**Kick-off: six-axis arc welding robot with stand, wire feeder and torch**

Our customers are fabricators of frames and seats who weld small steel parts in two or three shifts. They run the robots themselves and repair them with their own fitters, so a stopped robot costs them more than its parts do. We plan 2,000 robots a year.

What the robot must do:
- Payload 6 kg, torch included, with its centre as far out as the torch's own. Reach 1.37 m from the waist axis to the wrist centre.
- Waist travel of at least 300°. The three main axes reach at least 150°/s, the three wrist axes at least 330°/s.
- Return to a point within ±0.1 mm.
- Weld with 1.2 mm wire at up to 12 m/min, from a power source that gives 350 A for 60% of the time.

What it must fit:
- Our controller: three-phase 200 V, six amplifiers, 2.95 kW of motors in all.
- Tool flange to ISO 9409-1-40-4-M6. Some customers have frames of their own, with four M16 threads on a 300 mm square.
- The cells need the robot's mounting face 500 mm above the floor, and leave 550 × 550 mm for the stand's foot.
- At most 300 kg complete, for the usual small forklift.

Spatter, grinding dust and fume are everywhere: IP54. One fitter with hand tools should change any axis motor within two hours, without teaching the programs again, and from a small store of spare motors. A knock on the torch must stop the robot.

Build cost should stay under €9,000 without controller and power source.

We machine, weld, paint and assemble in house. Around us are the suppliers that any machine builder uses: foundries and forges, plastics and rubber moulders, sheet metal, extrusion, gear and electronics firms.

The designer's answer:

## What loads the arm

The worst static case is the arm stretched out level. I estimate 14 kg for the upper arm, 23 kg for the elbow with the feeder, 9 kg for the forearm, 4 kg for the wrist and 6 kg of payload. With their levers that is 14×0.28 + 23×0.56 + 9×1.01 + 4×1.31 + 6×1.56 = 40.5 kg m, or about 400 N m at the shoulder.

At the wrist the torch and its holder have their centre about 0.36 m from the bend axis, and the wrist's own 4 kg lie about 0.11 m from it. Roll and bend must each hold 9.81 × (6 × 0.36 + 4 × 0.11) = 26 N m. The payload's centre lies about 0.11 m from the twist axis, which gives 6.5 N m there.

## Reach and the order of the joints

The shoulder stands 160 mm before the waist axis, and the upper arm is 560 mm long. The forearm's axis runs 130 mm above the elbow, and its wrist centre is 640 mm ahead. Stretched out, this gives 160 + 560 + √(130² + 640²) = 1,373 mm. The 130 mm rise lets the wrist motors lie above the elbow motor.

The elbow motor could sit in the turret and drive through a parallel link. That would take 2.9 kg off the elbow, or 2.9 × 9.81 × 0.56 = 16 N m of 400, and the link would cut the elbow's travel. A spring balancer would relieve the shoulder, but the motor holds the arm without one. I leave both out: fewer joints to wear, and less cost. The upper arm hangs on the right of turret and elbow, so both of its joints are screwed from one side.

## Cables through the waist, or past it

Motor and encoder wires rise through a hollow waist, where they twist over a free length of 450 mm. A motor on the axis would block that way. It stands 75 mm behind instead, and drives a hollow reducer through 32 and 68 teeth.

The welding cable carries 350 × √0.6 = 271 A, through 80 mm² of copper. Inside, it would stiffen the bundle, and changing it would mean pulling the harness. It runs outside with the gas hose, in a loop of 1,100 mm between clamps on stand and turret. Wide waist swings bend it hard at the turret's clamp, so I treat it as a wear part to be checked there at each service. Worn insulation could arc to the turret, so before release the clamping there must be changed to keep the cable within its maker's bending radius over all 340°. Still to be worked out are where the turret's clamp sits and points, whether it must swivel, and how long the loop then is; after that it needs a trial with the real cable. The model doesn't have this clamping yet.

## Wrist motors behind the elbow

A 150 W motor is 108 mm long. On the bend axis, outside its reducer, it would stand some 85 mm out past the fork's cover, where the torch has to enter a fixture. All three wrist motors therefore sit on one plate behind the forearm. Bend and twist run forward through nested shafts, mitre gears and one toothed belt outside each fork cheek. The price is more small parts, and a coupling between the three axes that the controller must take out.

The twist axis passes 27 mm above the bend axis. A spur pair bridges that offset, and the bend range is uneven: 140° down, 120° up.

## Torque and speed, axis by axis

Reducers are cycloidal at the three main joints and strain wave at the wrist, since gear play would spoil the ±0.1 mm.

- **Waist:** 2.4 N m × 121 gives 290 N m, about 235 after losses. It carries no weight, only acceleration.
- **Shoulder:** 4.8 N m × 121 × 0.85 = 494 N m; I count on 490 against 400.
- **Elbow:** the reducer is rated 245 N m, against about 130 needed.
- **Roll and bend:** 0.48 N m × 100 leaves 33 and 31 N m after losses, against 26.
- **Twist:** the reducer's 11 N m against 6.5.

The roll reducer's crossed roller bearing takes 258 N m of tilt; at rest, forearm, wrist and payload load it with about 105. Twelve M10 screws on an 84 mm circle hold the upper arm at the shoulder. At 27 kN each and a friction of 0.15 they grip 12 × 27,000 × 0.15 × 0.042 = 2,040 N m, against a peak of 1,400.

Bend and twist are the tightest on speed. For bend, 375°/s needs 6,300 rpm and a simultaneous roll adds about 80, under the motor's 6,500. Twist, with roll and bend both moving, comes to about 6,450.

## Iron below the shoulder, aluminium above

Base and turret are grey iron with walls from about 8 mm: their weight loads no shoulder or elbow motor. Upper arm, elbow, forearm, fork and wrist body are A356, mostly with walls of 7 mm or more; in iron the same walls would weigh 2.7 times as much, and the shoulder has no such reserve.

All are cored sand castings. Welding or milling such hollow shapes 2,000 times a year would break the cost aim, and metal dies would still need sand cores. The process asks for about 1.2° of draft, 3 mm of stock on machined faces, and openings for the cores, several of which then need covers.

The stand is two steel channels and two closing plates, welded between a 480 mm foot plate and a 390 mm top plate. Under a tilting moment of 3,000 N m the channels alone would lean 3,000 × 0.46 / (210×10⁹ × 72×10⁻⁶) = 0.09 mrad.

## Covers, gears and small pieces

Deep covers are moulded in flame-retardant PC-ABS with 3 mm walls, and one fork cover serves both sides. Flat covers are laser-cut sheet, which needs no mould. Gaskets are die-cut, 1 mm thick and squeezed to 0.8. Gears are hobbed from 16MnCr5, case-hardened and ground; shafts are turned and ground.

Motors, reducers, bearings, belts, mitre gears, the feeder and the sprung torch holder with its switch are bought.

## Feeding the wire

The feeder rides on the elbow. On the floor it would spare the shoulder about 4 × 9.81 × 0.45 = 18 N m, but would have to push the wire along the whole arm. It stands on an 18 mm phenolic plate, because its frame is at welding voltage; laminate at the torch clamp does the same job there. The arched torch cable is the weak side of this layout: programs can use only part of the wrist's travel. How far each wrist axis may turn within the cable's bending radius must be worked out and set as a limit in the controller before release.

## Building it and opening it again

The turret is completed with its reducer and set on the base, then come the shoulder, upper arm, elbow, forearm, wrist, harness, the remaining covers, and last feeder and torch.

Each motor comes out with its gear still on the shaft, through its own pilot bore: the wrist pinions measure 29 mm over the teeth and their bores 30. The brake is inside the motor, so the fitter must prop the arm first. Before release the robot must get a support of its own that holds the shoulder's 400 N m, the elbow's 130 or the wrist's 26 with the motor out. A dead motor leaves the arm where it stopped, so the support must fit any pose, and one fitter must be able to set it with hand tools. Where it grips the castings and how it adjusts is still to be worked out, and the model lacks it. Two 4 mm holes at each joint then take a gauge that restores the zero.

## Check against the brief

- Payload 6 kg: static torque met at all axes; acceleration to be tested.
- Reach: met, 1,373 mm against 1,370.
- Waist travel: missed. The joint turns 340°, but wide swings bend the welding cable too hard until its clamping at the turret is changed.
- Speeds: met, 170°/s or more at the main axes (150 asked) and 370°/s or more at the wrist (330 asked).
- ±0.1 mm: to be tested.
- Wire: met, the feeder gives 15 m/min where 12 are needed.
- 350 A at 60%: cable sized for it; torch temperature to be tested.
- Supply: met, 750 + 1,000 + 750 + 3 × 150 = 2,950 W at 200 V.
- Flange, 300 mm hole square and 500 mm height: met, with four M6 on a 40 mm circle, four M16 bolts 300 mm apart, and 20 + 460.5 + 19.5 = 500 mm of stand.
- Stand's foot: met, 480 mm square in a space of 550.
- Mass: met, 260 kg of the 300 allowed, of which the arm is 161.
- IP54: to be tested.
- Motor change in two hours, programs kept: missed, as long as the arm has no support of its own with a motor out. The time and the restored zero are to be tested with it. Three kinds of motor cover six axes.
- Stop on collision: to be tested.
- Two or three shifts: life not shown. That of reducers, bearings, belts and moving cables has to be worked out for a typical welding cycle.
- €9,000: not costed; castings, machining, bought units and assembly must be priced before release. Sand castings, sheet for flat covers, shared motors and the missing balancer serve it.

design.py (build123d, millimetres) builds the pieces and their assembly, and ends with product, the parts list, where each made piece names the folder of its shop programs. Its other words: bodies: what moves as one, the first standing still; joins: how the copies of a body hold; joints: a tree, each at 0 in the pose drawn; couples: gears, screws, belts and cables; springs: their two ends; cables: drawn only; order: each copy with the way it comes from, and how far; show: about six seconds of the product at work; stands: false if it is held, hung or bolted down; mounted: what a wall, door or bench holds; yearly: how many are made in a year; spec: the ratings, loads, sizes and flows of such a product; drives: what moves each axis; tools: tool points with their payload; harnesses: wires and cables with their ends, holds and runs, cut to length. Part 1 of 5:

FILE: design.py
"""Six-axis arc welding robot, 6 kg payload and 1.37 m reach, on its pedestal, with wire feeder and torch.

Each link has its own frame: x forward, y to the left, z up, with the upper arm upright and forearm and wrist level.
"""
from collections import namedtuple
from functools import cache
from math import acos, asin, atan2, cos, degrees, pi, radians, sin, tan

from build123d import *


FORE, AFT, LEFT, RIGHT, UP, DOWN = (Vector(v) for v in [(1, 0, 0), (-1, 0, 0), (0, 1, 0), (0, -1, 0), (0, 0, 1), (0, 0, -1)])
Bolts = namedtuple("Bolts", "m length grip up spots fine", defaults=[0])  # spots lie on the tapped face, and up points to the heads; fine: a fine pitch
Bore = namedtuple("Bore", "mouth way steps")  # steps: (diameter, depth from the mouth)
Gear = namedtuple("Gear", "module teeth bore hub_d hub rim screw")  # hub, rim: from and to along the axis; screw: place of the set screw
Motor = namedtuple("Motor", "square length cap pilot pcd m ear shaft reach key mouth out")  # mouth, out: where its sockets open, and which way
Reducer = namedtuple("Reducer", "flange thick pcd count m body back nose output face out_pcd out_count out_m centre")
Facet = namedtuple("Facet", "place lean radius opening spout")  # a sloping end of the upper arm; its x points to the conduit's spout
Bearing = namedtuple("Bearing", "bore outside width")
Clip = namedtuple("Clip", "groove rim thick")
Mitre = namedtuple("Mitre", "module teeth face hub_d back bore")  # back: from the cone's apex to the back of the hub
Key = namedtuple("Key", "width length sunk")  # DIN 6885 A, as high as it is wide; sunk: its depth in the shaft
Socket = namedtuple("Socket", "y window screws rows")


def at(point, way, turn=0):
    """The place of a piece whose own z points along way."""
    way = Vector(way).normalized()
    across = LEFT if abs(way.X) > 0.999 else FORE - way * way.X
    return Plane(point, across, way).location * Rot(Z=turn)


def ring(centre, way, pcd, count, start=0):
    return [(at(centre, way, start + 360 * k / count) * Pos(pcd / 2, 0)).position for k in range(count)]


def rounded(x0, x1, y0, y1, r):
    return [(x0 + r, y0 + r, r), (x1 - r, y0 + r, r), (x1 - r, y1 - r, r), (x0 + r, y1 - r, r)]


def centred(size, r, x=0, y=0):
    return rounded(x - size[0] / 2, x + size[0] / 2, y - size[1] / 2, y + size[1] / 2, r)


def flank(low, high, radius):
    """The arc behind (radius > 0) or before (radius < 0) two hubs that touches both."""
    a, b, span = abs(radius - low[2]), abs(radius - high[2]), high[1]
    along = (a * a - b * b + span * span) / (2 * span)
    return ((a * a - along * along) ** 0.5, along, radius)


def motor_bolts(motor, place, length):
    return Bolts(motor.m, length, motor.ear, -Plane(place).z_dir, [(place * Pos(p)).position for p in ring((0, 0, 0), UP, motor.pcd, 4, 45)])


def motor_bore(motor, place, depth):
    """The pilot bore of a motor, with the step in which its flange squeezes an O-ring by a fifth."""
    return Bore(place.position, Plane(place).z_dir, [(motor.pilot + 4, 0.8 * MOTOR_CORD), (motor.pilot, depth)])


def round_axis(centre, radius, angle):
    """A place round the shoulder's or the elbow's axis; the angle rises from forward."""
    return ring(centre, RIGHT, 2 * radius, 1, angle)[0]


def buffer_angles(joint, pin_angle, radius):
    """Where the two buffers stand that the upper arm's stop pin meets, just past the ends of a joint's range."""
    apart = 2 * degrees(asin((STOP_PIN_D + BUFFER_D) / 4 / radius)) + OVERRUN
    return (pin_angle - RANGE[joint][0] + apart) % 360, (pin_angle - RANGE[joint][1] - apart) % 360


def buffer_studs(centre, radius, angles):
    return Bolts(BUFFER_M, BUFFER_STUD, 0, RIGHT, [round_axis(centre, radius, angle) for angle in angles])


def stop_pin_hole(mouth, way):
    return Bore(Vector(mouth), way, [(STOP_PIN_D, STOP_PIN_L - STOP_PIN_OUT)])


def zero_hole(centre, out, radius):
    """With a joint at zero, two of these lie side by side across it and take the pins of the mastering gauge."""
    return Bore(Vector(centre) + out * radius, -out, [ZERO_HOLE])


def dowel_holes(point, way, d, length):
    """The two holes of a dowel that stands across a joint face: along way, and against it."""
    return [Bore(Vector(point), way * s, [(d, length / 2)]) for s in (1, -1)]


def carrier_dowel(unit):
    return dowel_holes(ring((0, 0, unit.face), UP, unit.output - 14, 1, 180 / unit.out_count)[0], UP, *CARRIER_DOWEL)


def grease_plugs(way, *spots):
    return Bolts(8, 8, 0, way, list(spots), 1)


def case_bolts(unit, place, length, from_behind=False):
    spots = [(place * Pos(p)).position for p in ring((0, 0, unit.thick * from_behind), UP, unit.pcd, unit.count, 180 / unit.count)]
    return Bolts(unit.m, length, unit.thick, Plane(place).z_dir * (-1 if from_behind else 1), spots)


def output_bolts(unit, place, length, grip):
    spots = [(place * Pos(p)).position for p in ring((0, 0, unit.face), UP, unit.out_pcd, unit.out_count)]
    return Bolts(unit.out_m, length, grip, Plane(place).z_dir, spots)


# ---------------------------------------------------------------- axes
PEDESTAL_H = 500
SHOULDER_X, SHOULDER_Z, UPPER_ARM_L, ELBOW_RISE, FOREARM_L, WRIST_OFFSET, WRIST_L = 160, 410, 560, 130, 640, 27, 231
POSE = {"waist": 21, "shoulder": 35, "elbow": 3, "roll": 75, "bend": -33, "twist": -75}
RANGE = {"waist": (-170, 170), "shoulder": (-90, 155), "elbow": (-85, 180), "roll": (-270, 270), "bend": (-140, 120), "twist": (-400, 400)}
# The bend's 260 degrees lie unevenly, as the wrist is offset upward
# Transport pose, in which the arm hangs upright from its two eye bolts: shoulder -55, elbow -85, the other joints 0

BASE = Pos(0, 0, PEDESTAL_H)
TURRET = BASE * Rot(Z=POSE["waist"])
ARM = TURRET * Pos(SHOULDER_X, 0, SHOULDER_Z) * Rot(Y=POSE["shoulder"])
ELBOW = ARM * Pos(0, 0, UPPER_ARM_L) * Rot(Y=-POSE["elbow"])
FOREARM = ELBOW * Pos(0, 0, ELBOW_RISE) * Rot(X=POSE["roll"])
WRIST = FOREARM * Pos(FOREARM_L, 0, 0) * Rot(Y=-POSE["bend"])
TOOL = WRIST * Pos(WRIST_L, 0, WRIST_OFFSET) * Rot(X=POSE["twist"])

# ---------------------------------------------------------------- shop standards
PITCH = {3: 0.5, 4: 0.7, 5: 0.8, 6: 1, 8: 1.25, 10: 1.5, 12: 1.75, 16: 2}
CLEAR = {3: 3.4, 4: 4.5, 5: 5.5, 6: 6.6, 8: 9, 10: 11, 16: 18}
BEND_RADIUS = {3: 3, 5: 5, 6: 8}
SINK = {3: 6, 4: 8, 5: 10, 6: 11, 8: 15, 10: 18, 16: 32}
HEAD = {3: (5.5, 2.5), 4: (7, 3), 5: (8.5, 4), 6: (10, 5), 8: (13, 6), 10: (16, 8), 12: (18, 10), 16: (24, 14)}  # ISO 4762: head and key
DRAFT, STOCK, COVER_WALL, LEAD_IN, BACKLASH, PRESS, BEARING_PRESS = 0.021, 3, 3, 0.5, 0.06, 0.02, 0.006
ZERO_HOLE, DOWEL_D, DOWEL_L, CARRIER_DOWEL = (4, 5), 5, 16, (8, 20)
GASKET_T, GASKET_SEATED, GASKET_W = 1, 0.8, 12
COVE = COVER_WALL / 2  # radius of a moulding's inside corners
RING_LEAD_IN, RING_LEAD_ANGLE = 2.5, 20  # the cone on which a reducer's O-ring enters its seat, ISO 3601-2
PIN_SLIP = 0.01  # the head of a locating pin is ground so much under its hole
EDGE_BREAK = 0.4  # on cut edges that a hand meets; on the castings it is cut but not drawn

# ---------------------------------------------------------------- bought units, to catalogue sizes
MOTOR_150 = Motor(40, 108, 22, 30, 46, 4, 5, 8, 25, 3, -24, DOWN)
MOTOR_750 = Motor(80, 129, 28, 70, 90, 5, 8, 19, 35, 6, -85, UP)
MOTOR_1000 = Motor(130, 149, 34, 110, 145, 8, 12, 22, 55, 6, -99, UP)
WAIST_UNIT = Reducer(222, 22, 202, 8, 10, 182, 22, 44, 146, 50, 118, 8, 10, 56)
SHOULDER_UNIT = Reducer(183, 22, 167, 16, 8, 148, 34, 31, 120, 37, 84, 12, 10, 24)
ELBOW_UNIT = Reducer(136, 22, 124, 16, 5, 112, 27, 29, 94, 35, 64, 12, 8, 24)
ROLL_UNIT = Reducer(107, 8, 96, 12, 4, 86, 25, 17, 74, 22, 52, 12, 5, 34)
BEND_UNIT = Reducer(84, 7, 76, 8, 3, 68, 0.8, 23, 40, 29, 28, 8, 4, 14)
TWIST_UNIT = Reducer(72, 7, 64, 6, 3, 56, 2, 39, 32, 46, 15, 4, 5, 14)
INPUT_BOSS = (26, 5)  # it holds the two ball bearings of the bend and the twist reducer's input shaft
B698, B608, B6000, B6902, B6903 = Bearing(8, 19, 6), Bearing(8, 22, 7), Bearing(10, 26, 8), Bearing(15, 28, 7), Bearing(17, 30, 7)
B6804, B6810, HK0810 = Bearing(20, 32, 7), Bearing(50, 65, 7), Bearing(8, 12, 10)
WAIST_SEAL, FLANGE_SEAL, CROSS_SEAL = Bearing(45, 62, 8), Bearing(40, 52, 7), Bearing(8, 16, 7)
SHIM_8, SHIM_17, PRELOAD_WASHER = Bearing(8, 14, 0.5), Bearing(17, 24, 0.5), Bearing(15.6, 18.8, 1)  # the shims are chosen at assembly for 0.04 of backlash
WASHER_8, WASHER_10 = Bearing(8.4, 16, 1.6), Bearing(10.5, 20, 2)
CLIP_8, CLIP_10, CLIP_15, CLIP_17 = Clip(7.6, 10.6, 0.8), Clip(9.6, 13.2, 1), Clip(14.3, 18.7, 1), Clip(16.2, 20.8, 1)  # DIN 471
CLIP_26, CLIP_30 = Clip(27.2, 21.6, 1.2), Clip(31.4, 25.4, 1.2)  # DIN 472
TUBE_MITRE, BEND_MITRE, TWIST_MITRE = Mitre(1.5, 24, 7, 28, 28.5, 17), Mitre(1.5, 24, 7, 20, 28.5, 8), Mitre(1, 20, 4, 17, 22, 8)
SHOULDER_INPUT, ELBOW_INPUT = (20, 70), (6, 60)  # where the input gear's hub starts, and the length of its end screw
MITRE_SCREW = 4.5  # from the back of the hub
HUB_KEY, TORCH_KEY, HUB_SCREW_L = Key(2, 8, 1.2), Key(3, 16, 1.8), 4  # the set screw of each hub bears on its key
MOTOR_CORD, REDUCER_CORD, CARRIER_O_RING, PLUG_O_RING, PLUG_CORD = 1.5, 3, 90, 13, 2
GREASE_WAY_L = 40
BELT_PITCH, BELT_W, PULLEY_TEETH, PULLEY_D, PULLEY_L = 3, 6, 30, 27.9, 9  # HTD 3M
SPOUT_BORE, SPOUT_SLOPE, SPOUT_L, SPOUT_SCREWS, SPOUT_FLANGE = 22, 40, 34, 46, 4
CONDUIT_BORE, CONDUIT_D, CONDUIT_GRIP = 23, 31, 10
CLAMP_D, CLAMP_REACH, CLAMP_TAB = 22, 23, 2
BUFFER_D, BUFFER_H, BUFFER_M, BUFFER_STUD = 25, 30, 12, 18  # a stop pin squeezes it against a cast lug
BUFFER_SEAT, STOP_LUG_Y, STOP_LUG_L = 25.2, -111, 36
STOP_PIN_D, STOP_PIN_L, STOP_PIN_OUT, OVERRUN = 20, 60, 25, 1
STANDOFF_L, CARD_STANDOFF_L = 110, 6

# ---------------------------------------------------------------- pedestal and base
PLATE_T, TOP_PLATE, FOOT_PLATE, ANCHOR_SQUARE, ANCHOR_D = 20, 390, 480, 410, 22
CHANNEL_W, CHANNEL_H, CHANNEL_WALL, COLUMN_W, WEB_T, WEB_W = 260, 90, 9, 290, 6, 150
TOP_PLATE_T = PLATE_T - 0.5  # ground flat after welding
COLUMN_H, PLATE_HOLE = PEDESTAL_H - PLATE_T - TOP_PLATE_T, 160
FOOT_PLATE_OUTLINE, TOP_PLATE_OUTLINE, WEB_OUTLINE = centred((FOOT_PLATE, FOOT_PLATE), 20), centred((TOP_PLATE, TOP_PLATE), 10), centred((WEB_W, COLUMN_H), 2)
SQUARE = [(1, 1), (-1, 1), (-1, -1), (1, -1)]
COLUMN_HOLE, ANCHOR_HOLES = (0, 0, PLATE_HOLE), [(x * ANCHOR_SQUARE / 2, y * ANCHOR_SQUARE / 2, ANCHOR_D) for x, y in SQUARE]
PEDESTAL_CLAMP_BOLT = Bolts(6, 10, CLAMP_TAB, DOWN, [Vector(-150, -180, 0)])  # under the top plate
FOOT, FOOT_T, FOOT_CORNER, FOOT_HOLES, JACK_HOLES = 370, 20, 22, 300, 260
DRUM_R, DRUM_H, IRON_WALL, DECK_Z, CARRIER_Z = 163, 155, 8, 92, 108
BOX_BACK, BOX_HALF, BOX_H, WINDOW_HALF, WINDOW_Z = -290, 102, 150, 72, (14, 128)
WAIST_STOP_R, BASE_STOP_Z = 135, 127
DECK_T, DRAIN_D = 11, 8
DECK_PLUGS = grease_plugs(UP, *ring((0, 0, DECK_Z + DECK_T), UP, 230, 4, 45))  # they shut the holes that hold the base on its fixture
DRAINS = [(way * (DRUM_R + 1) + UP * (DECK_Z + DECK_T + DRAIN_D / 2 + 0.5), -way) for way in (LEFT, RIGHT)]  # water that gets under the skirt runs out here
WAIST_OUTLET = grease_plugs(DOWN, Vector(-38.5, 0, DECK_Z))  # old grease leaves the reducer here
BASE_ZERO = zero_hole((0, 0, DRUM_H - 10), FORE, DRUM_R - 3)
FOOT_BOLTS = Bolts(16, 40, FOOT_T + 3, UP, [Vector(x, y) * FOOT_HOLES / 2 for x, y in SQUARE])
JACK_THREADS = Bolts(10, FOOT_T + 2, 0, DOWN, [Vector(x * JACK_HOLES / 2, y * FOOT_HOLES / 2) for x, y in SQUARE])
SOCKET_PLATE_T, SOCKET_PLATE_OUTLINE, SOCKET_Z, SOCKET_PLATE_X = 4, centred((192, 140), 6), 73, BOX_BACK - GASKET_SEATED
# Heavy-duty connectors of two sizes, so that the controller's cables can't be swapped: 16 B for the motors, 10 B for the signals
POWER_SOCKET, SIGNAL_SOCKET, SOCKET_DEPTH = Socket(-34, (36, 82), (32, 103), 12), Socket(34, (36, 62), (32, 83), 7), 11
SOCKET_WINDOWS = [centred(socket.window, 3, socket.y) for socket in (POWER_SOCKET, SIGNAL_SOCKET)]
SOCKET_PLATE_BOLTS = Bolts(5, 12, SOCKET_PLATE_T + GASKET_SEATED, AFT, [Vector(BOX_BACK, 86 * y, SOCKET_Z + 52 * z) for y, z in SQUARE])
SOCKET_BOLTS = Bolts(4, 8, 4, AFT, [Vector(SOCKET_PLATE_X - SOCKET_PLATE_T, s.y + y * s.screws[0] / 2, SOCKET_Z + z * s.screws[1] / 2) for s in (POWER_SOCKET, SIGNAL_SOCKET) for y, z in SQUARE])
SOCKET_PLATE_PLACE = at((SOCKET_PLATE_X, 0, SOCKET_Z), AFT)
TIE_BRACKET_T, TIE_BRACKET_L, TIE_BRACKET_W, TIE_BRACKET_Z, TIE_BRACKET_H = 6, 105, 22, 16, 58
TIE_BRACKET_PLACE = Pos(SOCKET_PLATE_X, TIE_BRACKET_W / 2, TIE_BRACKET_Z) * Rot(Z=-90)
BASE_CLAMP_BOLT = Bolts(6, 8, CLAMP_TAB, UP, [Vector(SOCKET_PLATE_X + TIE_BRACKET_L - 11, 0, TIE_BRACKET_Z + TIE_BRACKET_T)])
TIE_BRACKET_BOLTS = Bolts(4, 10, TIE_BRACKET_T, FORE, [Vector(SOCKET_PLATE_X, 0, TIE_BRACKET_Z + z) for z in (31, 48)])
EARTH_LUG_T, EARTH_WASHER_T = 1, 0.6
EARTH_BOLT = Bolts(5, 10, EARTH_LUG_T + EARTH_WASHER_T, AFT, [Vector(2 - DRUM_R, 0, 110)])
BASE_STOP = stop_pin_hole((-WAIST_STOP_R, 0, BASE_STOP_Z), DOWN)

# ---------------------------------------------------------------- waist and turret
SKIRT_R, SKIRT_Z, TURRET_DECK, GEAR_ROOF = 168, CARRIER_Z + WAIST_UNIT.face, 220, 206
WAIST_SEAT = at((0, 0, SKIRT_Z), DOWN)
WAIST_CASE_BOLTS = case_bolts(WAIST_UNIT, WAIST_SEAT, 40)
WAIST_CARRIER_BOLTS = output_bolts(WAIST_UNIT, WAIST_SEAT, 30, 15)
CARRIER_BORE = Bore(Vector(0, 0, CARRIER_Z + 3), DOWN, [(WAIST_UNIT.output, 3), (WAIST_SEAL.outside, 3 + WAIST_SEAL.width), (50, 20)])
WAIST_INPUT_Z, WAIST_INPUT_D, WAIST_INPUT_BORE, PILOT = 187, 76, 48, 3
WAIST_GEAR = Gear(1.5, 68, WAIST_INPUT_BORE, 0, None, (-PILOT, 15), None)
WAIST_GEAR_BOLTS = Bolts(5, 14, 9, UP, ring((0, 0, 0), UP, 62, 6))
WAIST_PINION = Gear(1.5, 32, MOTOR_750.shaft, 36, (5, 17), (17, 34), 11)
WAIST_MOTOR = at((-WAIST_GEAR.module * (WAIST_GEAR.teeth + WAIST_PINION.teeth) / 2, 0, TURRET_DECK - 1), DOWN)
WAIST_MOTOR_BOLTS = motor_bolts(MOTOR_750, WAIST_MOTOR, 16)
WAIST_MOTOR_BORE = motor_bore(MOTOR_750, WAIST_MOTOR, 41)
WAIST_BORE = Bore(Vector(0, 0, SKIRT_Z), UP, [(WAIST_UNIT.body, WAIST_UNIT.back + 1), (112, GEAR_ROOF - SKIRT_Z), (46, TURRET_DECK - SKIRT_Z + 1)])
CABLE_TUBE_Z, CABLE_TUBE_BORE, BUSH_BORE, MOUTH_BORE, MOUTH_BUSH_L = (96, 305), 39, 22, 35, 50
CABLE_TUBE_SEAT = WAIST_BORE.steps[2][0] + 0.08
TURRET_STOP = stop_pin_hole((WAIST_STOP_R, 0, SKIRT_Z), UP)
BARREL_R, BARREL_Y, TOWER_Y, TOWER_BACK, TOWER_TOP = 100, (-81, 75), (-76, 70), -13, 392
TOWER = [(0, 190, 12), (135, 186, 15), (SHOULDER_X, SHOULDER_Z, BARREL_R - 3), (40, TOWER_TOP + 20, -20), (-2, TOWER_TOP - 15, 15)]
TURRET_ZEROS = [zero_hole((0, 0, SKIRT_Z + 10), FORE, SKIRT_R), zero_hole((SHOULDER_X, BARREL_Y[0] + 8, SHOULDER_Z), FORE, BARREL_R - 1)]
EYE_BOLTS = Bolts(10, 17, 0, UP, [Vector(6, y, TOWER_TOP - STOCK) for y in (-52, 46)])
TURRET_SPOUT = at((128, TOWER_Y[0], 262), RIGHT, 90)
TURRET_CLAMP_BOLT = Bolts(6, 10, CLAMP_TAB, RIGHT, [Vector(0, -SKIRT_R, 200)])
HOOD_R, HOOD_STEP, HOOD_HALF = 157, 32, 80
HOOD = [(-200, -22, 16), (-29, -22, 14), (-33, 152, 14), (-103, 112, 40)]  # side outline, from the deck up
HOOD_BACK, HOOD_BACK_ROUND = [(155, -10), (150, 180)], 20  # radius and height of the dome's back: it is round like the deck, so that the whole rim lies on it
HOOD_BOLTS = Bolts(5, 12, COVER_WALL, UP, [Vector(x, y * s, TURRET_DECK) for x, y in [(-38, 142), (-108, 100)] for s in (1, -1)])
HOOD_WINDOW_Y, HOOD_WINDOW_H, HOOD_WINDOW_LEAN = (-70, 64), 142, 3  # it faces the open back of the tower, and its sides lean for the mould's shut-off
HOOD_SEAL_T, HOOD_SEAL_Y, HOOD_SEAL_H, HOOD_SEAL_TOP = 5, (61, 73), 157, 13  # foam between tower and hood, squeezed by a quarter, and by half at the parting line
HOOD_SEAL_PLACE = Pos(TOWER_BACK + 1.4, sum(HOOD_WINDOW_Y) / 2, TURRET_DECK) * Rot(Y=-1.4) * Plane((0, 0, 0), RIGHT, AFT).location
CARD, CARD_T, CARD_CORNER, CARD_HOLES = (110, 112), 1.6, 2, (102, 104)
CELL_X, CELL_Y, CELL_PEGS = -8, [17.6 * (k - 2.5) for k in range(6)], [(2.75, 6), (49.25, -6)]  # AA holders
CARD_PLACE = Plane((-78, 51, TURRET_DECK + 70), AFT, LEFT).location
CARD_BRACKET_T, CARD_BRACKET_L, CARD_BRACKET_H, CARD_BRACKET_FOOT = 3, 112, 127, 30
CARD_BRACKET_PLACE = Pos(CARD_PLACE.position.X - CARD_BRACKET_L / 2, CARD_PLACE.position.Y - CARD_STANDOFF_L - CARD_BRACKET_T, TURRET_DECK)
CARD_BRACKET_BOLTS = Bolts(5, 10, CARD_BRACKET_T, UP, [Vector(x, 62, TURRET_DECK) for x in (-110, -46)])

# ---------------------------------------------------------------- shoulder and upper arm
SHOULDER_SEAT = at((SHOULDER_X, BARREL_Y[0], SHOULDER_Z), RIGHT)
SHOULDER_CASE_BOLTS = case_bolts(SHOULDER_UNIT, SHOULDER_SEAT, 35)
SHOULDER_BORE = Bore(SHOULDER_SEAT.position, LEFT, [(SHOULDER_UNIT.body, SHOULDER_UNIT.back + 1)])
SHOULDER_MOTOR = at((SHOULDER_X, 15, SHOULDER_Z), RIGHT, 135)
SHOULDER_MOTOR_BOLTS = motor_bolts(MOTOR_1000, SHOULDER_MOTOR, 25)
SHOULDER_MOTOR_BORE = motor_bore(MOTOR_1000, SHOULDER_MOTOR, 8)
CAP_STANDOFFS = Bolts(5, 10, 0, LEFT, ring((SHOULDER_X, BARREL_Y[1], SHOULDER_Z), RIGHT, 160, 4, -45)[:3])
SHOULDER_STOP_R, SHOULDER_PIN_ANGLE, ELBOW_STOP_R, ELBOW_PIN_ANGLE = 112, 95.5, 90, 285
SHOULDER_STOPS = SHOULDER_SEAT.position, SHOULDER_STOP_R, buffer_angles("shoulder", SHOULDER_PIN_ANGLE, SHOULDER_STOP_R)
SHOULDER_BUFFERS = buffer_studs(*SHOULDER_STOPS)
ARM_FACE, ARM_PARTING, ARM_SHOULDER, ARM_CROWN, CROWN_INSET, ALU_WALL, HUB_FLOOR = -115, -126, -175, -235, 59, 7, 20
LOW_HUB, HIGH_HUB = (0, 0, 95), (0, UPPER_ARM_L, 75)
SHOULDER_INSET, SPARE_THREADS = 1.5, [(109, 37), (454, 15)]  # the threads: height, and distance from the front edge
ARM_OUTLINE = [LOW_HUB, flank(LOW_HUB, HIGH_HUB, -540), HIGH_HUB, flank(LOW_HUB, HIGH_HUB, 740)]
LOW_LEAN, HIGH_LEAN = 13.5, -15.5
LOW = Facet(Pos(0, -199, 0) * Rot(X=LOW_LEAN) * at((0, 0, 0), RIGHT, 110), LOW_LEAN, 68, 54, 112)
HIGH = Facet(Pos(0, -195, UPPER_ARM_L) * Rot(X=HIGH_LEAN) * at((0, 0, 0), RIGHT, 250), HIGH_LEAN, 54, 42, 100)
SHOULDER_CARRIER = at((0, BARREL_Y[0], 0), RIGHT)
SHOULDER_OUTPUT_BOLTS = output_bolts(SHOULDER_UNIT, SHOULDER_CARRIER, 35, HUB_FLOOR - PILOT + WASHER_10.width)
HATCH_AT, HATCH_OUTLINE, HATCH_HOLE, SHEET_T = (-64, 290), centred((80, 104), 8), (48, 72), 2
HATCH_PLACE = at((HATCH_AT[0], ARM_FACE, HATCH_AT[1]), LEFT)
HATCH_BOLTS = Bolts(4, 10, SHEET_T + GASKET_SEATED, LEFT, [Vector(HATCH_AT[0] + 32 * x, ARM_FACE, HATCH_AT[1] + 44 * z) for x, z in SQUARE])
ARM_CLAMP_BOLTS = Bolts(6, 10, CLAMP_TAB, RIGHT, [Vector(-70, ARM_CROWN, 175), Vector(-66, ARM_CROWN, 385)])
ARM_STOPS = [stop_pin_hole(round_axis((0, ARM_FACE, z), r, a), RIGHT) for z, r, a in [(0, SHOULDER_STOP_R, SHOULDER_PIN_ANGLE), (UPPER_ARM_L, ELBOW_STOP_R, ELBOW_PIN_ANGLE)]]
ARM_ZEROS = [zero_hole((x, ARM_PARTING + 2, z), FORE, r) for x, z, r in (LOW_HUB, HIGH_HUB)]
ARM_PILOTS = [Bore(Vector(0, ARM_FACE, z), RIGHT, [(unit.output, PILOT)]) for z, unit in [(0, SHOULDER_UNIT), (UPPER_ARM_L, ELBOW_UNIT)]]
TOOLING_D, TOOLING_SINK = 8, (15, 9)
TOOLING_HOLES = [p for pilot in ARM_PILOTS for p in ring(pilot.mouth, RIGHT, 37, 2, 15)]  # they hold the arm on its fixture

# ---------------------------------------------------------------- elbow
ELBOW_R, ELBOW_RIGHT, ELBOW_LEFT, ELBOW_BACK, ELBOW_NOSE = 78, -74, 85, -20, 124
ELBOW_SEAT = at((0, -83, 0), RIGHT)
ELBOW_CASE_BOLTS = case_bolts(ELBOW_UNIT, ELBOW_SEAT, 35)
ELBOW_CARRIER = Pos(0, 0, UPPER_ARM_L) * ELBOW_SEAT
ELBOW_OUTPUT_BOLTS = output_bolts(ELBOW_UNIT, ELBOW_CARRIER, 30, HUB_FLOOR - PILOT + WASHER_8.width)
HUB_SEATS = [(SHOULDER_OUTPUT_BOLTS, WASHER_10, 23), (ELBOW_OUTPUT_BOLTS, WASHER_8, 18)]  # screws, washer and its spot face
ELBOW_BORE = Bore(ELBOW_SEAT.position, LEFT, [(ELBOW_UNIT.body, ELBOW_UNIT.back + 1)])
ELBOW_MOTOR = at((0, -18, 0), RIGHT)
ELBOW_MOTOR_BOLTS = motor_bolts(MOTOR_750, ELBOW_MOTOR, 16)
ELBOW_WEB_T, EXPANDER_D, EXPANDER_L = 20, 5, 5.5  # the motor's screw holes run through for the fixture, and an expander shuts each against the grease
EXPANDER_SEATS = [p + RIGHT * (ELBOW_WEB_T - EXPANDER_L - 2.5) for p in ELBOW_MOTOR_BOLTS.spots]
ELBOW_MOTOR_BORE = motor_bore(MOTOR_750, ELBOW_MOTOR, 6)
ELBOW_STOPS = ELBOW_SEAT.position, ELBOW_STOP_R, buffer_angles("elbow", ELBOW_PIN_ANGLE, ELBOW_STOP_R)
ELBOW_BUFFERS = buffer_studs(*ELBOW_STOPS)
ELBOW_HUB_R = 73
ELBOW_ZEROS = [zero_hole(ELBOW_SEAT.position + LEFT * 7, FORE, ELBOW_HUB_R - 1), zero_hole((ELBOW_NOSE - 6, 0, ELBOW_RISE), UP, 67)]
ELBOW_BOX = [(-12, 76, 12), (92, 84, 12), (92, 200, 12), (82, 225, 12), (-12, 213.5, 12)]
ELBOW_GUSSET = [(0, 0, ELBOW_R), (93, 77, 14), (0, 70, 14)]
ELBOW_SPOUT = at((8, ELBOW_RIGHT, 146), RIGHT, -35)
SIDE_COVER, SIDE_COVER_H, SIDE_BOSS, SIDE_BOSS_H = [(0, 0, 75), (86, 78, 14), (84, 112, 14), (0, 112, 14), (-34, 92, -20)], 13, (58, 45), 42
SIDE_COVER_BOLTS = Bolts(4, 10, COVER_WALL + GASKET_SEATED, LEFT, [Vector(x, ELBOW_LEFT, z) for x, z in [(-68, 0), (0, -68), (91, 95), (12, 119)]])
REAR_COVER_Y, REAR_COVER_Z = (-72, 83), (76.5, 206)
ROLL_SEAT_X = 107
ROLL_SEAT = at((ROLL_SEAT_X, 0, ELBOW_RISE), FORE)
ROLL_CASE_BOLTS = case_bolts(ROLL_UNIT, ROLL_SEAT, 20)
ROLL_BORE = Bore(Vector(ELBOW_NOSE, 0, ELBOW_RISE), AFT, [(ROLL_UNIT.flange + 2, ELBOW_NOSE - ROLL_SEAT_X), (ROLL_UNIT.body, 46)])
ROLL_INPUT_X, ROLL_INPUT_D, ROLL_INPUT_BORE = 75.5, 42, 26
MOTOR_PLATE_X, MOTOR_PLATE_T, MOTOR_PLATE, MOTOR_PLATE_R = 30, 10, (-63, 63, -48, 65), 10
MOTOR_PLATE_PLACE = at((MOTOR_PLATE_X, 0, ELBOW_RISE), FORE)
ROLL_GEAR = Gear(1, 54, ROLL_INPUT_BORE, 0, None, (-PILOT, 7.5), None)
ROLL_GEAR_BOLTS = Bolts(3, 8, 4, UP, ring((0, 0, 0), UP, 35, 6))
BEND_GEAR = Gear(1, 34, 20, 30, (30.5, 37), (24.5, 30.5), 33.5)  # these five are measured from the motors' flange
TWIST_GEAR = Gear(1, 34, 8, 18, (10.8, 17), (17, 23), 14)
ROLL_PINION = Gear(1, 27, 8, 20, (5, 38), (38, 47), 14)  # each pinion passes its motor's pilot bore
BEND_PINION = Gear(1, 27, 8, 20, (5, 24), (24, 31), 14)
TWIST_PINION = Gear(1, 27, 8, 20, (5, 17), (17, 23.5), 14)
WRIST_PAIRS = {"roll": (ROLL_PINION, ROLL_GEAR), "bend": (BEND_PINION, BEND_GEAR), "twist": (TWIST_PINION, TWIST_GEAR)}
WRIST_MOTOR_ANGLES = {"roll": (45, 90), "bend": (205, 0), "twist": (335, 90)}  # where it stands round the forearm's axis, and how it is turned
WRIST_MOTORS = {name: Pos(ring((0, 0, 0), UP, sum(gear.module * gear.teeth for gear in WRIST_PAIRS[name]), 1, a)[0]) * Rot(Z=turn) for name, (a, turn) in WRIST_MOTOR_ANGLES.items()}
WRIST_MOTOR_BOLTS = Bolts(4, 12, MOTOR_150.ear, DOWN, [p for place in WRIST_MOTORS.values() for p in motor_bolts(MOTOR_150, place, 12).spots if 30 < p.length < 50])
PLATE_STANDOFFS = Bolts(5, 20, MOTOR_PLATE_T, DOWN, [Vector(x, y, MOTOR_PLATE_T) for x, y in [(-53, 57), (53, 57), (-53, -40), (53, -40)]])
PLATE_DOWELS = [(-57, -2), (30, 58)]
PINION_ROOM, WHEEL_ROOM = 18, 32  # the mouth of the gear chamber, which the plate overlaps all round
GEAR_CHAMBER = [(-28, -28, 22), (28, -28, 22), (28, 28, 22), (0, 0, 40)]
PLATE_BEARING = Bore(Vector(0, 0, MOTOR_PLATE_T), DOWN, [(B698.outside, B698.width + PRELOAD_WASHER.width), (15.5, 8.5)])
PLATE_BEARING_X = MOTOR_PLATE_X + MOTOR_PLATE_T - B698.width
TURRET_PLUGS = [grease_plugs(way, Vector(SHOULDER_X, -36, SHOULDER_Z) + way * (BARREL_R - 0.5)) for way in (UP, FORE)] + [grease_plugs(UP, *(Vector(-26, y, TURRET_DECK) for y in (-42, 28)))]
ELBOW_PLUGS = [grease_plugs(way, Vector(0, -42, 0) + way * (ELBOW_R - 0.5)) for way in (AFT, DOWN)] + [grease_plugs(LEFT, Vector(66, ELBOW_LEFT, 100))]
ELBOW_CLAMP_BOLT = Bolts(6, 10, CLAMP_TAB, RIGHT, [Vector(22, ELBOW_RIGHT, 207)])
GEAR_PLUG, GEAR_PLUG_SEAT = Bolts(12, 12, 1.5, RIGHT, [Vector(74, ELBOW_RIGHT + 1, 205)], 1.5), 20

# ---------------------------------------------------------------- forearm
ROLL_FLANGE_X, ROLL_FLANGE_D, ROOT_X, ROOT_SPIGOT, COLLAR_X, COLLAR_D, TUBE_D = 126, 110, 146, 66, 415, 99, 88
ROLL_FLANGE_PLACE = at((ROLL_FLANGE_X, 0, 0), FORE)
ROLL_OUTPUT_BOLTS = output_bolts(ROLL_UNIT, Pos(0, 0, ROLL_SEAT_X - ROLL_FLANGE_X), 20, 12)
ROOT_BOLTS = Bolts(6, 25, 13, FORE, ring((ROOT_X, 0, 0), FORE, 98, 4, 45))
FLUTE, FLUTE_FLOOR = rounded(ROOT_X + ROOT_BOLTS.grip, 240, -8.5, 8.5, 3.5), 43.8  # it runs out along the tube, so that a key reaches the screw straight
ROOT_DOWEL = dowel_holes((ROOT_X, 46, 0), FORE, DOWEL_D, DOWEL_L)
ROOT_BORE = Bore(Vector(ROOT_X, 0, 0), FORE, [(ROOT_SPIGOT, 4)])
FORK_SPIGOT_D, FORK_SPIGOT_X, TUBE_BEARING_X = 50, 449, (142, 438)
TUBE_BEARING_BORE = Bore(Vector(FORK_SPIGOT_X, 0, 0), AFT, [(B6903.outside, FORK_SPIGOT_X - TUBE_BEARING_X[1])])
COLLAR_BOLTS = Bolts(5, 16, 7, FORE, ring((COLLAR_X, 0, 0), FORE, 81, 4, 45))
COLLAR_DOWEL = dowel_holes((COLLAR_X, 40, 0), FORE, DOWEL_D, DOWEL_L)
NOTCH_X, NOTCH_Y, NOTCH_Z, NOTCH_R = (COLLAR_X + COLLAR_BOLTS.grip, 444), 21, 20, 5.5
TUBE_SHAFT_X, TUBE_SHAFT_BORE, INNER_SHAFT_X = (MOTOR_PLATE_X + BEND_GEAR.rim[0], 465), 11, (32, 538.5)
PILOT_BEARING = Bore(Vector(532, 0, 0), FORE, [(B698.outside, B698.width), (14, B698.width + 1.5)])  # in the fork's front wall: the inner shaft's mitre runs between two bearings
BEND_BELT_TEETH, TWIST_BELT_TEETH = 138, 111
BEND_SPAN, TWIST_SPAN = ((teeth - 1 - PULLEY_TEETH) * BELT_PITCH / 2 for teeth in (BEND_BELT_TEETH, TWIST_BELT_TEETH))
BEND_IDLER, TWIST_IDLER = Vector(BEND_SPAN / 2, 14, 0), Vector(TWIST_SPAN / 2, 16, 0)  # each takes up one tooth of slack, and its eccentric sets the tension
ECCENTRIC_THROW, ECCENTRIC_D, ECCENTRIC_FLATS, ECCENTRIC_FOOT, ECCENTRIC_FLAT_H, ECCENTRIC_H = 2, 18, 16, 8, 6, 17.2
ECCENTRIC_BOLT = Bolts(4, 16, 10, UP, [Vector(-ECCENTRIC_THROW, 0)])
BEND_CROSS, TWIST_CROSS = at((FOREARM_L - BEND_SPAN, 0, 0), RIGHT), at((FOREARM_L - TWIST_SPAN, 0, 0), LEFT)
FORK_HALF, SLOT_HALF, FORK_COVER_H, FORK_COVER_INSET = 51, 36, 21, 1.2
FORK_COVER_Y = FORK_HALF + GASKET_SEATED
IDLER_PLACES = [cross * Pos(spot + UP * FORK_HALF) for cross, spot in ((BEND_CROSS, BEND_IDLER), (TWIST_CROSS, TWIST_IDLER))]
FORK = [(FOREARM_L, 0, 56), (478, 20, 36), (478, -20, 36)]
SLOT_FLOOR = [(505, 75), (552, -5), (535, -75)]
CARTRIDGE_D, CARTRIDGE_FLANGE, CARTRIDGE_FLANGE_T, CARTRIDGE_Z, CARTRIDGE_BOSS, CARTRIDGE_TOP = 40, 58, 5, 29, 28, 57
CARTRIDGE_BOLTS = Bolts(3, 12, CARTRIDGE_FLANGE_T, UP, ring((0, 0, FORK_HALF - CARTRIDGE_FLANGE_T), UP, 49, 4, 45))
CARTRIDGE_BORE = Bore(Vector(0, 0, FORK_HALF), DOWN, [(CARTRIDGE_FLANGE + 1, CARTRIDGE_FLANGE_T), (CARTRIDGE_D, 30)])
PULLEY_Z, CROSS_SEAL_Z = 58, 48
CROSS_BEARING_Z = (30.5, PULLEY_Z - CLIP_8.thick - B698.width)
PULLEY_KEY_Z = PULLEY_Z + PULLEY_L / 2
TUBE_MITRE_X, INNER_MITRE_X = BEND_CROSS.position.X - TUBE_MITRE.back, TWIST_CROSS.position.X - TWIST_MITRE.back  # the backs of their hubs
TUBE_CLIP_X, INNER_CLIP_X = TUBE_MITRE_X - SHIM_17.width - CLIP_17.thick, INNER_MITRE_X - SHIM_8.width - CLIP_8.thick
TUBE_KEYS = [MOTOR_PLATE_X + BEND_GEAR.screw - 2, TUBE_MITRE_X + MITRE_SCREW]
INNER_KEYS = [MOTOR_PLATE_X + TWIST_GEAR.screw + 2, INNER_MITRE_X + MITRE_SCREW]
INNER_CLIPS = [PLATE_BEARING_X + B698.width, PLATE_BEARING_X - CLIP_8.thick, INNER_CLIP_X, PILOT_BEARING.mouth.X - CLIP_8.thick]
FORK_PLUGS = [grease_plugs(way, Vector(488, 0, 0) + way * 55.5) for way in (UP, DOWN)]  # inlet and outlet of the mitres' grease
FORK_ZERO = zero_hole((FOREARM_L, SLOT_HALF + 7, 0), UP, 55.5)
FORK_BORE = Bore(Vector(COLLAR_X, 0, 0), FORE, [(FORK_SPIGOT_D, FORK_SPIGOT_X - COLLAR_X + 1)])
BEND_SEAT = at((0, -FORK_HALF, 0), LEFT)
BEND_CASE_BOLTS = case_bolts(BEND_UNIT, Pos(FOREARM_L, 0, 0) * BEND_SEAT, 14, True)
BEND_BORE = Bore(Vector(FOREARM_L, -FORK_HALF, 0), LEFT, [(BEND_UNIT.flange + 1, BEND_UNIT.thick), (BEND_UNIT.body, 16)])
TRUNNION_SEAT = Bore(Vector(FOREARM_L, FORK_HALF, 0), RIGHT, [(B6810.outside, 13), (61, 16)])  # the bearing floats in it: the reducer alone locates the wrist
FORK_COVER_BOLTS = [Bolts(4, 10, COVER_WALL + GASKET_SEATED, way, [Vector(x, 0, z) + way * FORK_HALF for x, z in [(593, 48), (593, -48), (688.5, 0), (480, 48), (480, -48)]]) for way in (LEFT, RIGHT)]

# ---------------------------------------------------------------- wrist
WRIST_HALF, WRIST_BARREL_R, WRIST_FACE, WRIST_RING_T = 34, 44, 150, 8
WRIST_BODY = [(10, -2, 17), (160, -2, 17), (160, 56, 17), (58, 53, 20), (10, 12, 17)]
WRIST_RING = [(0, 0, 41), (13, 42, 11), (-13, 42, 11), (0, 0, 41), (-13, -42, 11), (13, -42, 11)]
NOSE_PLACE = at((WRIST_FACE, 0, WRIST_OFFSET), FORE)
NOSE_L, NOSE_D, NOSE_BORE, NOSE_SPIGOT, TWIST_SEAT_Z = 61, (80, 66), 73, 2, 6
NOSE_BOLTS = Bolts(4, 16, WRIST_RING_T, UP, [Vector(14 * x, 45 * y) for x, y in SQUARE])
TWIST_CASE_BOLTS = case_bolts(TWIST_UNIT, Pos(0, 0, TWIST_SEAT_Z), 14, True)
BEND_OUTPUT_BOLTS = output_bolts(BEND_UNIT, BEND_SEAT, 14, 7)
WRIST_RIGHT_BORE = Bore(Vector(0, -WRIST_HALF, 0), LEFT, [(BEND_UNIT.body + 2, 9), (BEND_UNIT.output, 12)])
WRIST_LEFT_BORE = Bore(Vector(0, WRIST_HALF, 0), RIGHT, [(36, 49)])
TRUNNION = at((0, 0, 0), LEFT)
TRUNNION_BEARING_Z = FORK_HALF - TRUNNION_SEAT.steps[0][1] + 1
TRUNNION_BOLTS = Bolts(3, 25, FORK_HALF - WRIST_HALF, UP, ring((0, 0, WRIST_HALF), UP, 43, 6, 30))
GEAR_POCKET_X, GEAR_POCKET_R = 128, 16.5
LAY_SHAFT_X, LAY_BEARING_X, WRIST_GEAR_X = (10, 147), (TWIST_MITRE.back + SHIM_8.width, 116), 133
LAY_BORE = Bore(Vector(GEAR_POCKET_X, 0, 0), AFT, [(B6000.outside, GEAR_POCKET_X - LAY_BEARING_X[1]), (B608.outside + 1, GEAR_POCKET_X - 40), (B608.outside, GEAR_POCKET_X - 12)])
WRIST_GEAR = Gear(1, WRIST_OFFSET, 8, 17, (0, 7), (7, 14), 3.5)
WRIST_GEAR_KEY = WRIST_GEAR.screw + 2
LAY_KEYS = [TWIST_MITRE.back - MITRE_SCREW, WRIST_GEAR_X + WRIST_GEAR_KEY]
WRIST_PANEL, WRIST_PANEL_Y = [(72, 32, 10), (84, 8, 6), (133, 7, 5), (133, 48, 5), (84, 48, 5)], 35.5  # the raised shield on each side
WRIST_PLUGS = [Bore(Vector(94, 0, 34) + way * WRIST_PANEL_Y, -way, [(30, 22)]) for way in (LEFT, RIGHT)]
WRIST_GREASE = [grease_plugs(way, way * (WRIST_BARREL_R - 0.5)) for way in (AFT, DOWN)]  # inlet and outlet at the mitres
WRIST_GREASE += [grease_plugs(UP, Vector(100, 0, 72.8)), grease_plugs(LEFT, Vector(132, WRIST_PANEL_Y, 14))]  # and at the spur gears
WRIST_ZERO, NOSE_ZERO = zero_hole((0, WRIST_HALF - 7, 0), UP, WRIST_BARREL_R), zero_hole((0, 0, NOSE_L - 12), LEFT, 35.5)
# Tool flange: ISO 9409-1-40-4-M6; its face is z = 0
FLANGE_D, FLANGE_RIM, FLANGE_RECESS, FLANGE_PCD, FLANGE_DOWEL, FLANGE_Z = 62, 50, 25, 40, 6, (-32, -19, -4)
FLANGE_ZERO, ROLL_FLANGE_ZERO = zero_hole((0, 0, -12), LEFT, FLANGE_D / 2), zero_hole((0, 0, 8), LEFT, ROLL_FLANGE_D / 2)
TWIST_OUTPUT_SEAT = Pos(0, 0, WRIST_FACE + TWIST_SEAT_Z - WRIST_L)
TWIST_OUTPUT_BOLTS = output_bolts(TWIST_UNIT, TWIST_OUTPUT_SEAT, 25, 17)
FLANGE_PLACE = at((0, 0, 0), FORE)

# ---------------------------------------------------------------- torch and its holder
ADAPTER_T, ADAPTER_HALF, HOLDER_ARM_HALF = 24, 24, 12
ADAPTER_RECESS = Bore(Vector(0, 0, -PILOT), UP, [(FLANGE_RIM, PILOT)])
ADAPTER_BOLTS = Bolts(6, 25, 15, UP, ring((0, 0, 0), UP, FLANGE_PCD, 4, 45))
LUG_Z = (34, 66)
PIVOT_BOLTS = Bolts(8, 45, ADAPTER_HALF + HOLDER_ARM_HALF, RIGHT, [Vector(12, HOLDER_ARM_HALF, 50)])
PIVOT_DOWEL_L = 45
PIVOT_DOWELS = [PIVOT_BOLTS.spots[0] + Vector(0, -PIVOT_BOLTS.grip, z) for z in (-10, 10)]  # through both cheeks
TORCH_LEAN, NECK_BEND, HOLDER_OFFSET = 17, 31, -55
TORCH = Pos(104, 0, 152) * Rot(Y=TORCH_LEAN) * at((0, 0, 0), FORE)  # z runs down the torch, y points away from the flange's axis
HOLDER_Z, HOLDER_D, PAD_T = (-78, -16), 54, 16
HOLDER_TOP_BOLTS = Bolts(5, 25, PAD_T, DOWN, [Vector(0, HOLDER_OFFSET + y, HOLDER_Z[0]) for y in (-8, 8)])
TOP_DOWEL = (3, 10)
TOP_DOWELS = [dowel_holes((x, HOLDER_OFFSET, HOLDER_Z[0]), UP, *TOP_DOWEL) for x in (-8, 8)]
TORCH_CLAMP_T, TORCH_D, TORCH_BODY_D, INSULATOR_T, SCREW_BUSH_D, SCREW_BUSH_T = 24, 30, 24, 4, 7, 3
HOLDER_BOLTS = Bolts(5, 40, TORCH_CLAMP_T + INSULATOR_T + SCREW_BUSH_T, UP, ring((0, HOLDER_OFFSET, HOLDER_Z[1]), UP, 38, 4, 45))
CLAMP_DOWELS, CLAMP_DOWEL_IN = ring((0, HOLDER_OFFSET, HOLDER_Z[1]), UP, 38, 2), (DOWEL_L - INSULATOR_T) / 2  # ceramic, through the insulator
TORCH_CLAMP = [(0, HOLDER_OFFSET, HOLDER_D / 2), (0, 0, 22), (19, 22, -6), (10, 32, 3), (-10, 32, 3), (-19, 22, -6), (0, 0, 22)]
TORCH_SEAT = Bore(Vector(0, 0, TORCH_CLAMP_T / 2), DOWN, [(TORCH_D, TORCH_CLAMP_T + 1)])
TORCH_KEY_SIDE = Rot(Z=-90)  # a key between jacket and clamp sets the plane of the neck's bend
CLAMP_SLIT = 2
CLAMP_BOLT = Bolts(6, 25, 14, FORE, [Vector(-CLAMP_SLIT / 2, 27, 0)])
TORCH_BODY_Z, JACKET_Z, TORCH_NUT_D, PLUG_D, PLUG_L = (-30, 56), (-16, 62), 44, 16, 20
# At both ends of the torch cable a union nut draws the plug's collar against the socket's face, which carries the current
UNION_M, UNION_PITCH, UNION_THREAD_L, UNION_RELIEF, UNION_NUT_D, UNION_NUT_Z, PLUG_COLLAR = 24, 1.5, 11, (21.6, 3), 32, (-10, 7), (22, 4)
NECK_D, NECK_WALL, NECK_Z, NECK_R, NECK_END, NECK_SLEEVE_D, NECK_M, NECK_THREAD_L = 16, 2.5, (40, 188), 60, 38, 20, 12, 10
NECK_TIP = Pos(0, -NECK_R, NECK_Z[1]) * Rot(X=NECK_BEND) * Pos(0, NECK_R, NECK_END)
DIFFUSER_L, DIFFUSER_COLLAR, GAS_WAY_D, GAS_WAY_END, GAS_HOLE_Z, GAS_HOLE_D = 44, 3, 8, 34, 30, 2.5
NOZZLE_Z, NOZZLE_D, NOZZLE_MOUTH, TIP_L, TIP_THREAD_L, LINER_D, LINER_BORE = (17, 70), 23, 16, 30, 7, 3.6, 1.6
DIFFUSER_M, DIFFUSER_THREAD, DIFFUSER_STUD, NOZZLE_M, NOZZLE_THREAD_L = 14, (6, 17), (-9, -2), 20, 10  # these and the neck's have a pitch of 1
TORCH_SLEEVE, FEEDER_SLEEVE, SLEEVE_SKIRT, PLUG_SHANK, PLUG_SEAL_Z = (75, 42), (142, 38), 17, (17, 24), -16

# ---------------------------------------------------------------- wire feeder
PAD_LEAN, PAD_OUTLINE, PAD_INSULATOR_T = 7, centred((108, 116), 6), 18
PAD = Pos(35, 0, 228) * Rot(Y=-PAD_LEAN)
PAD_WASHER, PAD_SINK = Bearing(6.4, 12, 1.6), 13
PAD_BOLTS = Bolts(6, 20, 8 + PAD_WASHER.width, UP, [Vector(4 + 36 * x, 49 * y) for x, y in SQUARE])
FEEDER = Pos(-85, -20, 255) * Rot(Y=-23)  # x runs along the wire
FEEDER_BRACKET_T, FEEDER_BRACKET_X, FEEDER_BRACKET_Y, FEEDER_BRACKET_H = 5, (-46, 14), (-45, 30), 40
FEEDER_BRACKET_PLACE = PAD * Pos(FEEDER_BRACKET_X[0], FEEDER_BRACKET_Y[0], PAD_INSULATOR_T)
FEEDER_BRACKET_BOLTS = Bolts(5, 16, FEEDER_BRACKET_T, UP, [Vector(20 * x - 16, 17 * y + 3, PAD_INSULATOR_T) for x, y in SQUARE])
FEEDER_BOLTS = Bolts(6, 16, FEEDER_BRACKET_T, RIGHT, [Vector(x, -20, -24) for x in (79, 96)])
FEEDER_IN, FEEDER_OUT, COUPLING_L, ROLL_D, ROLL_X, KNOB_X, KNOB_Z = -148, 104, 22, 30, 26, 70, 60
FEED_AXLES = [(x * ROLL_X, z * (ROLL_D / 2 + 0.3)) for x, z in SQUARE] + [(0, -21)]
ROLL_W, ROLL_AXLE, ROLL_GROOVE = 11, 10, 0.45  # two grooves close on 1.0 mm, so the 1.2 mm wire lifts the upper roll against its spring
PRESSURE_PIVOT, PRESSURE_PIN, PRESSURE_ARM_R, PRESSURE_ARM_HALF = (9, 38), 6, 6, 9
PRESSURE_SPRING = (1.6, 12, 22)  # wire, outside and free length: 70 N as fitted, which is 250 N on the wire
FEEDER_GUARD = [(-44, -20, 16), (44, -18, 16), (30, 26, 30), (0, 17, 46), (-30, 24, 30)]
GUARD_BOLT = Bolts(4, 10, 3, RIGHT, [Vector(0, -13, 20)])
FEEDER_UNION_X = FEEDER_OUT + SLEEVE_SKIRT + 1
FEEDER_MOTOR_BOLTS = Bolts(5, 20, 12, RIGHT, [Vector(x, 22, z) for x, z in [(-48, 0), (-47, -24), (46, -2)]])

FEEDER_SOCKET = Plane((-88, 36, -20), RIGHT, DOWN).location
GAS_INLET = Vector(60, -40, 26)
LUG_T, TERMINAL_D, WELD_LEAD_WAY = 2, 22, Vector(1, 0, -6).normalized()
TERMINAL_BOLT = Bolts(8, 12, LUG_T, RIGHT, [Vector(80, -34, 6)])
GROMMET_HOLE, GROMMET = 16, at((MOTOR_PLATE_X - STANDOFF_L - COVER_WALL, -34, 168), FORE)


# ================================================================ features
def moved(feature, place):
    """A bolt pattern or bore, carried by place into another frame."""
    turn = lambda v: (place * Pos(v)).position - place.position
    if isinstance(feature, Bolts):
        return feature._replace(up=turn(feature.up), spots=[(place * Pos(p)).position for p in feature.spots])
    return feature._replace(mouth=(place * Pos(feature.mouth)).position, way=turn(feature.way))


def outline(circles, inset=0):
    """The face inside a band laid anticlockwise round circles (x, y, r); a negative r is a hollow."""
    circles = [(Vector(x, y), r - inset) for x, y, r in circles]
    if len(circles) == 1:
        return Face(Wire.make_circle(circles[0][1], Plane(circles[0][0])))
    pairs = list(zip(circles, circles[1:] + circles[:1]))
    angles = [atan2((b - a).Y, (b - a).X) - acos(round((r - s) / (b - a).length, 12)) for (a, r), (b, s) in pairs]
    way, edges = lambda angle: Vector(cos(angle), sin(angle)), []
    for k, ((a, r), (b, s)) in enumerate(pairs):
        sweep = (angles[k] - angles[k - 1]) % (2 * pi) - 2 * pi * (r < 0)
        edges.append(Edge.make_three_point_arc(*(a + way(angles[k - 1] + sweep * t) * r for t in (0, 0.5, 1))))
        start, end = a + way(angles[k]) * r, b + way(angles[k]) * s
        if (end - start).length > 0.001:
            edges.append(Edge.make_line(start, end))
    return Face(Wire(edges))


def slab(circles, levels, plane=Plane.XY, low=0, high=0):
    """A body through an outline at levels (height, inset), with the edges of its two end faces rounded."""
    body = Solid.make_loft([outline(circles, inset).outer_wire().moved(plane.offset(h).location) for h, inset in levels], ruled=True)
    for end, radius in ((0, low), (-1, high)):
        if radius:
            body = body.fillet(radius, body.faces().sort_by(Axis(plane.origin, plane.z_dir))[end].edges())
    return body


def drafted(circles, y0, y1, right=0, left=0, inset=0):
    """A side outline (x, z, r) from y0 to y1, with draft both ways from the parting at y = 0."""
    return slab(circles, [(-y, inset + DRAFT * abs(y)) for y in sorted({y0, y1, min(max(0, y0), y1)}, reverse=True)], Plane.XZ, left, right)


def turned(profile, place=Location()):
    """A body of revolution about z through (radius, z)."""
    return Solid.revolve(Face(Wire.make_polygon([(r, 0, z) for r, z in profile])), 360, Axis.Z).moved(place)


def rod(start, way, d, length):
    return Solid.make_cylinder(d / 2, length, Plane(at(start, way)))


def block(x0, x1, y0, y1, z0, z1):
    return Solid.make_box(x1 - x0, y1 - y0, z1 - z0, Plane((x0, y0, z0)))


def cut(*tools):
    add(list(tools), mode=Mode.SUBTRACT)


def bore(*bores):
    """Stepped bores with a lead-in at the mouth."""
    for mouth, way, steps in bores:
        profile, top = [(0, 0), (steps[0][0] / 2 + LEAD_IN, 0)], LEAD_IN
        for d, depth in steps:
            profile, top = profile + [(d / 2, top), (d / 2, depth)], depth
        cut(turned(profile + [(0, top)], at(mouth, way)))


def ring_lead_in(seat, unit):
    r = unit.body / 2
    cut(turned([(0, 0), (r + RING_LEAD_IN * tan(radians(RING_LEAD_ANGLE)), 0), (r, -RING_LEAD_IN), (0, -RING_LEAD_IN)], seat))


def pitch_of(bolts):
    return bolts.fine or PITCH[bolts.m]


def thread_depths(bolts):
    """How deep a screw's hole is tapped, and how deep it is drilled."""
    tapped = bolts.length - bolts.grip + 2 * pitch_of(bolts)
    return tapped, tapped + 2 * pitch_of(bolts)


def through(bolts, wall):
    """The same pattern, threaded right through a wall."""
    return bolts._replace(length=bolts.grip + wall)


def tap(*patterns):
    tools = []
    for bolts in patterns:
        r, core, (tapped, drilled) = bolts.m / 2, (bolts.m - pitch_of(bolts)) / 2, thread_depths(bolts)
        hole = turned([(0, 0.5), (r, 0.5), (r, -tapped), (core, -tapped), (core, -drilled), (0, -drilled - core * tan(radians(20)))])
        tools += [hole.moved(at(p, bolts.up)) for p in bolts.spots]
    cut(*tools)


def grease_ways(patterns):
    cut(*[rod(p, -plugs.up, plugs.m - plugs.fine, GREASE_WAY_L) for plugs in patterns for p in plugs.spots])
    tap(*patterns)


def clear(bolts, sunk=0):
    """Clearance holes through the grip, counterbored so far above it."""
    r, sink = CLEAR[bolts.m] / 2, SINK[bolts.m] / 2
    top = [(r, bolts.grip), (sink, bolts.grip), (sink, bolts.grip + sunk), (0, bolts.grip + sunk)] if sunk else [(r, bolts.grip + 1), (0, bolts.grip + 1)]
    cut(*[turned([(0, -1), (r, -1), *top], at(p, bolts.up)) for p in bolts.spots])


def washer_seats(bolts, washer):
    return [p + bolts.up * (bolts.grip - washer.width) for p in bolts.spots]


def groove(seat, bearing, clip):
    """The groove for the circlip that holds a bearing down in its seat."""
    cut(rod(seat.mouth + seat.way * (seat.steps[0][1] - bearing.width), -seat.way, clip.groove, clip.thick + 0.1))


def key_seat(d, z, key=HUB_KEY):
    """The floor of a keyway on the x side of a shaft."""
    return Plane((d / 2 - key.sunk, 0, z), UP, FORE).location


def keyway(d, z, key=HUB_KEY):
    cut(make_key(key).moved(key_seat(d, z, key)))


def key_top(bore_d, width):
    """How far a hub's DIN 6885 keyway reaches from its axis."""
    return bore_d / 2 + {2: 1, 3: 1.4, 6: 2.8}[width]


def hub_keyway(bore_d, width=HUB_KEY.width):
    return block(0, key_top(bore_d, width), -width / 2, width / 2, -20, 60)


def stop_lugs(centre, radius, angles, r=12, start=0.2):
    """The outlines of the two cast lugs that back a joint's buffers."""
    sweep = degrees(STOP_LUG_L / radius)
    return [[(p.X, p.Z, r) for p in (round_axis(centre, radius, angle + side * sweep * share) for share in (start, 1))] for angle, side in zip(angles, (1, -1))]


def buffer_seats(studs):
    cut(*[rod(p, studs.up, BUFFER_SEAT, BUFFER_H + 1) for p in studs.spots])
    tap(studs)


def spout_bolts(place, grip=SPOUT_FLANGE):
    return moved(Bolts(4, 14, grip, UP, [Vector(0, s * SPOUT_SCREWS / 2) for s in (1, -1)]), place)


def spout_slot(slope=SPOUT_SLOPE):
    r = SPOUT_BORE / 2 + 3
    return [(r / sin(radians(slope)) - r, 0, r), (r - r / sin(radians(slope)) - 4, 0, r)]


def motor_seat(motor):
    return centred((motor.square + 3, motor.square + 3), 12)


def plate(circles, thickness, holes=(), windows=()):
    """A flat blank with holes (x, y, diameter) and windows."""
    with BuildPart() as blank:
        with BuildSketch():
            add(outline(circles))
            for window in windows:
                add(outline(window), mode=Mode.SUBTRACT)
            for x, y, d in holes:
                with Locations((x, y)):
                    Circle(d / 2, mode=Mode.SUBTRACT)
        extrude(amount=thickness)
    return blank.part


def angle_bracket(length, foot, height, t):
    """Sheet bent up along x; the outer corner is the origin."""
    with BuildPart() as bracket:
        with BuildSketch(Plane.YZ) as section:
            Polygon((0, 0), (foot, 0), (foot, t), (t, t), (t, height), (0, height), align=None)
            fillet(section.vertices().sort_by_distance((t, t))[0], BEND_RADIUS[t])
            fillet(section.vertices().sort_by_distance((0, 0))[0], BEND_RADIUS[t] + t)
        extrude(amount=length)
    return bracket.part


# ================================================================ pedestal
def make_foot_plate():
    with BuildPart() as foot:
        add(plate(FOOT_PLATE_OUTLINE, PLATE_T, [*ANCHOR_HOLES, COLUMN_HOLE]))
        chamfer(foot.edges().filter_by(Plane.XY), EDGE_BREAK)
    return foot.part


def make_top_plate():
    with BuildPart() as top:
        add(plate(TOP_PLATE_OUTLINE, TOP_PLATE_T, [COLUMN_HOLE]))
        with Locations(*FOOT_BOLTS.spots):
            Hole(FOOT_BOLTS.m / 2)
        chamfer(top.edges().filter_by(Plane.XY), EDGE_BREAK)
        tap(PEDESTAL_CLAMP_BOLT)
    return top.part
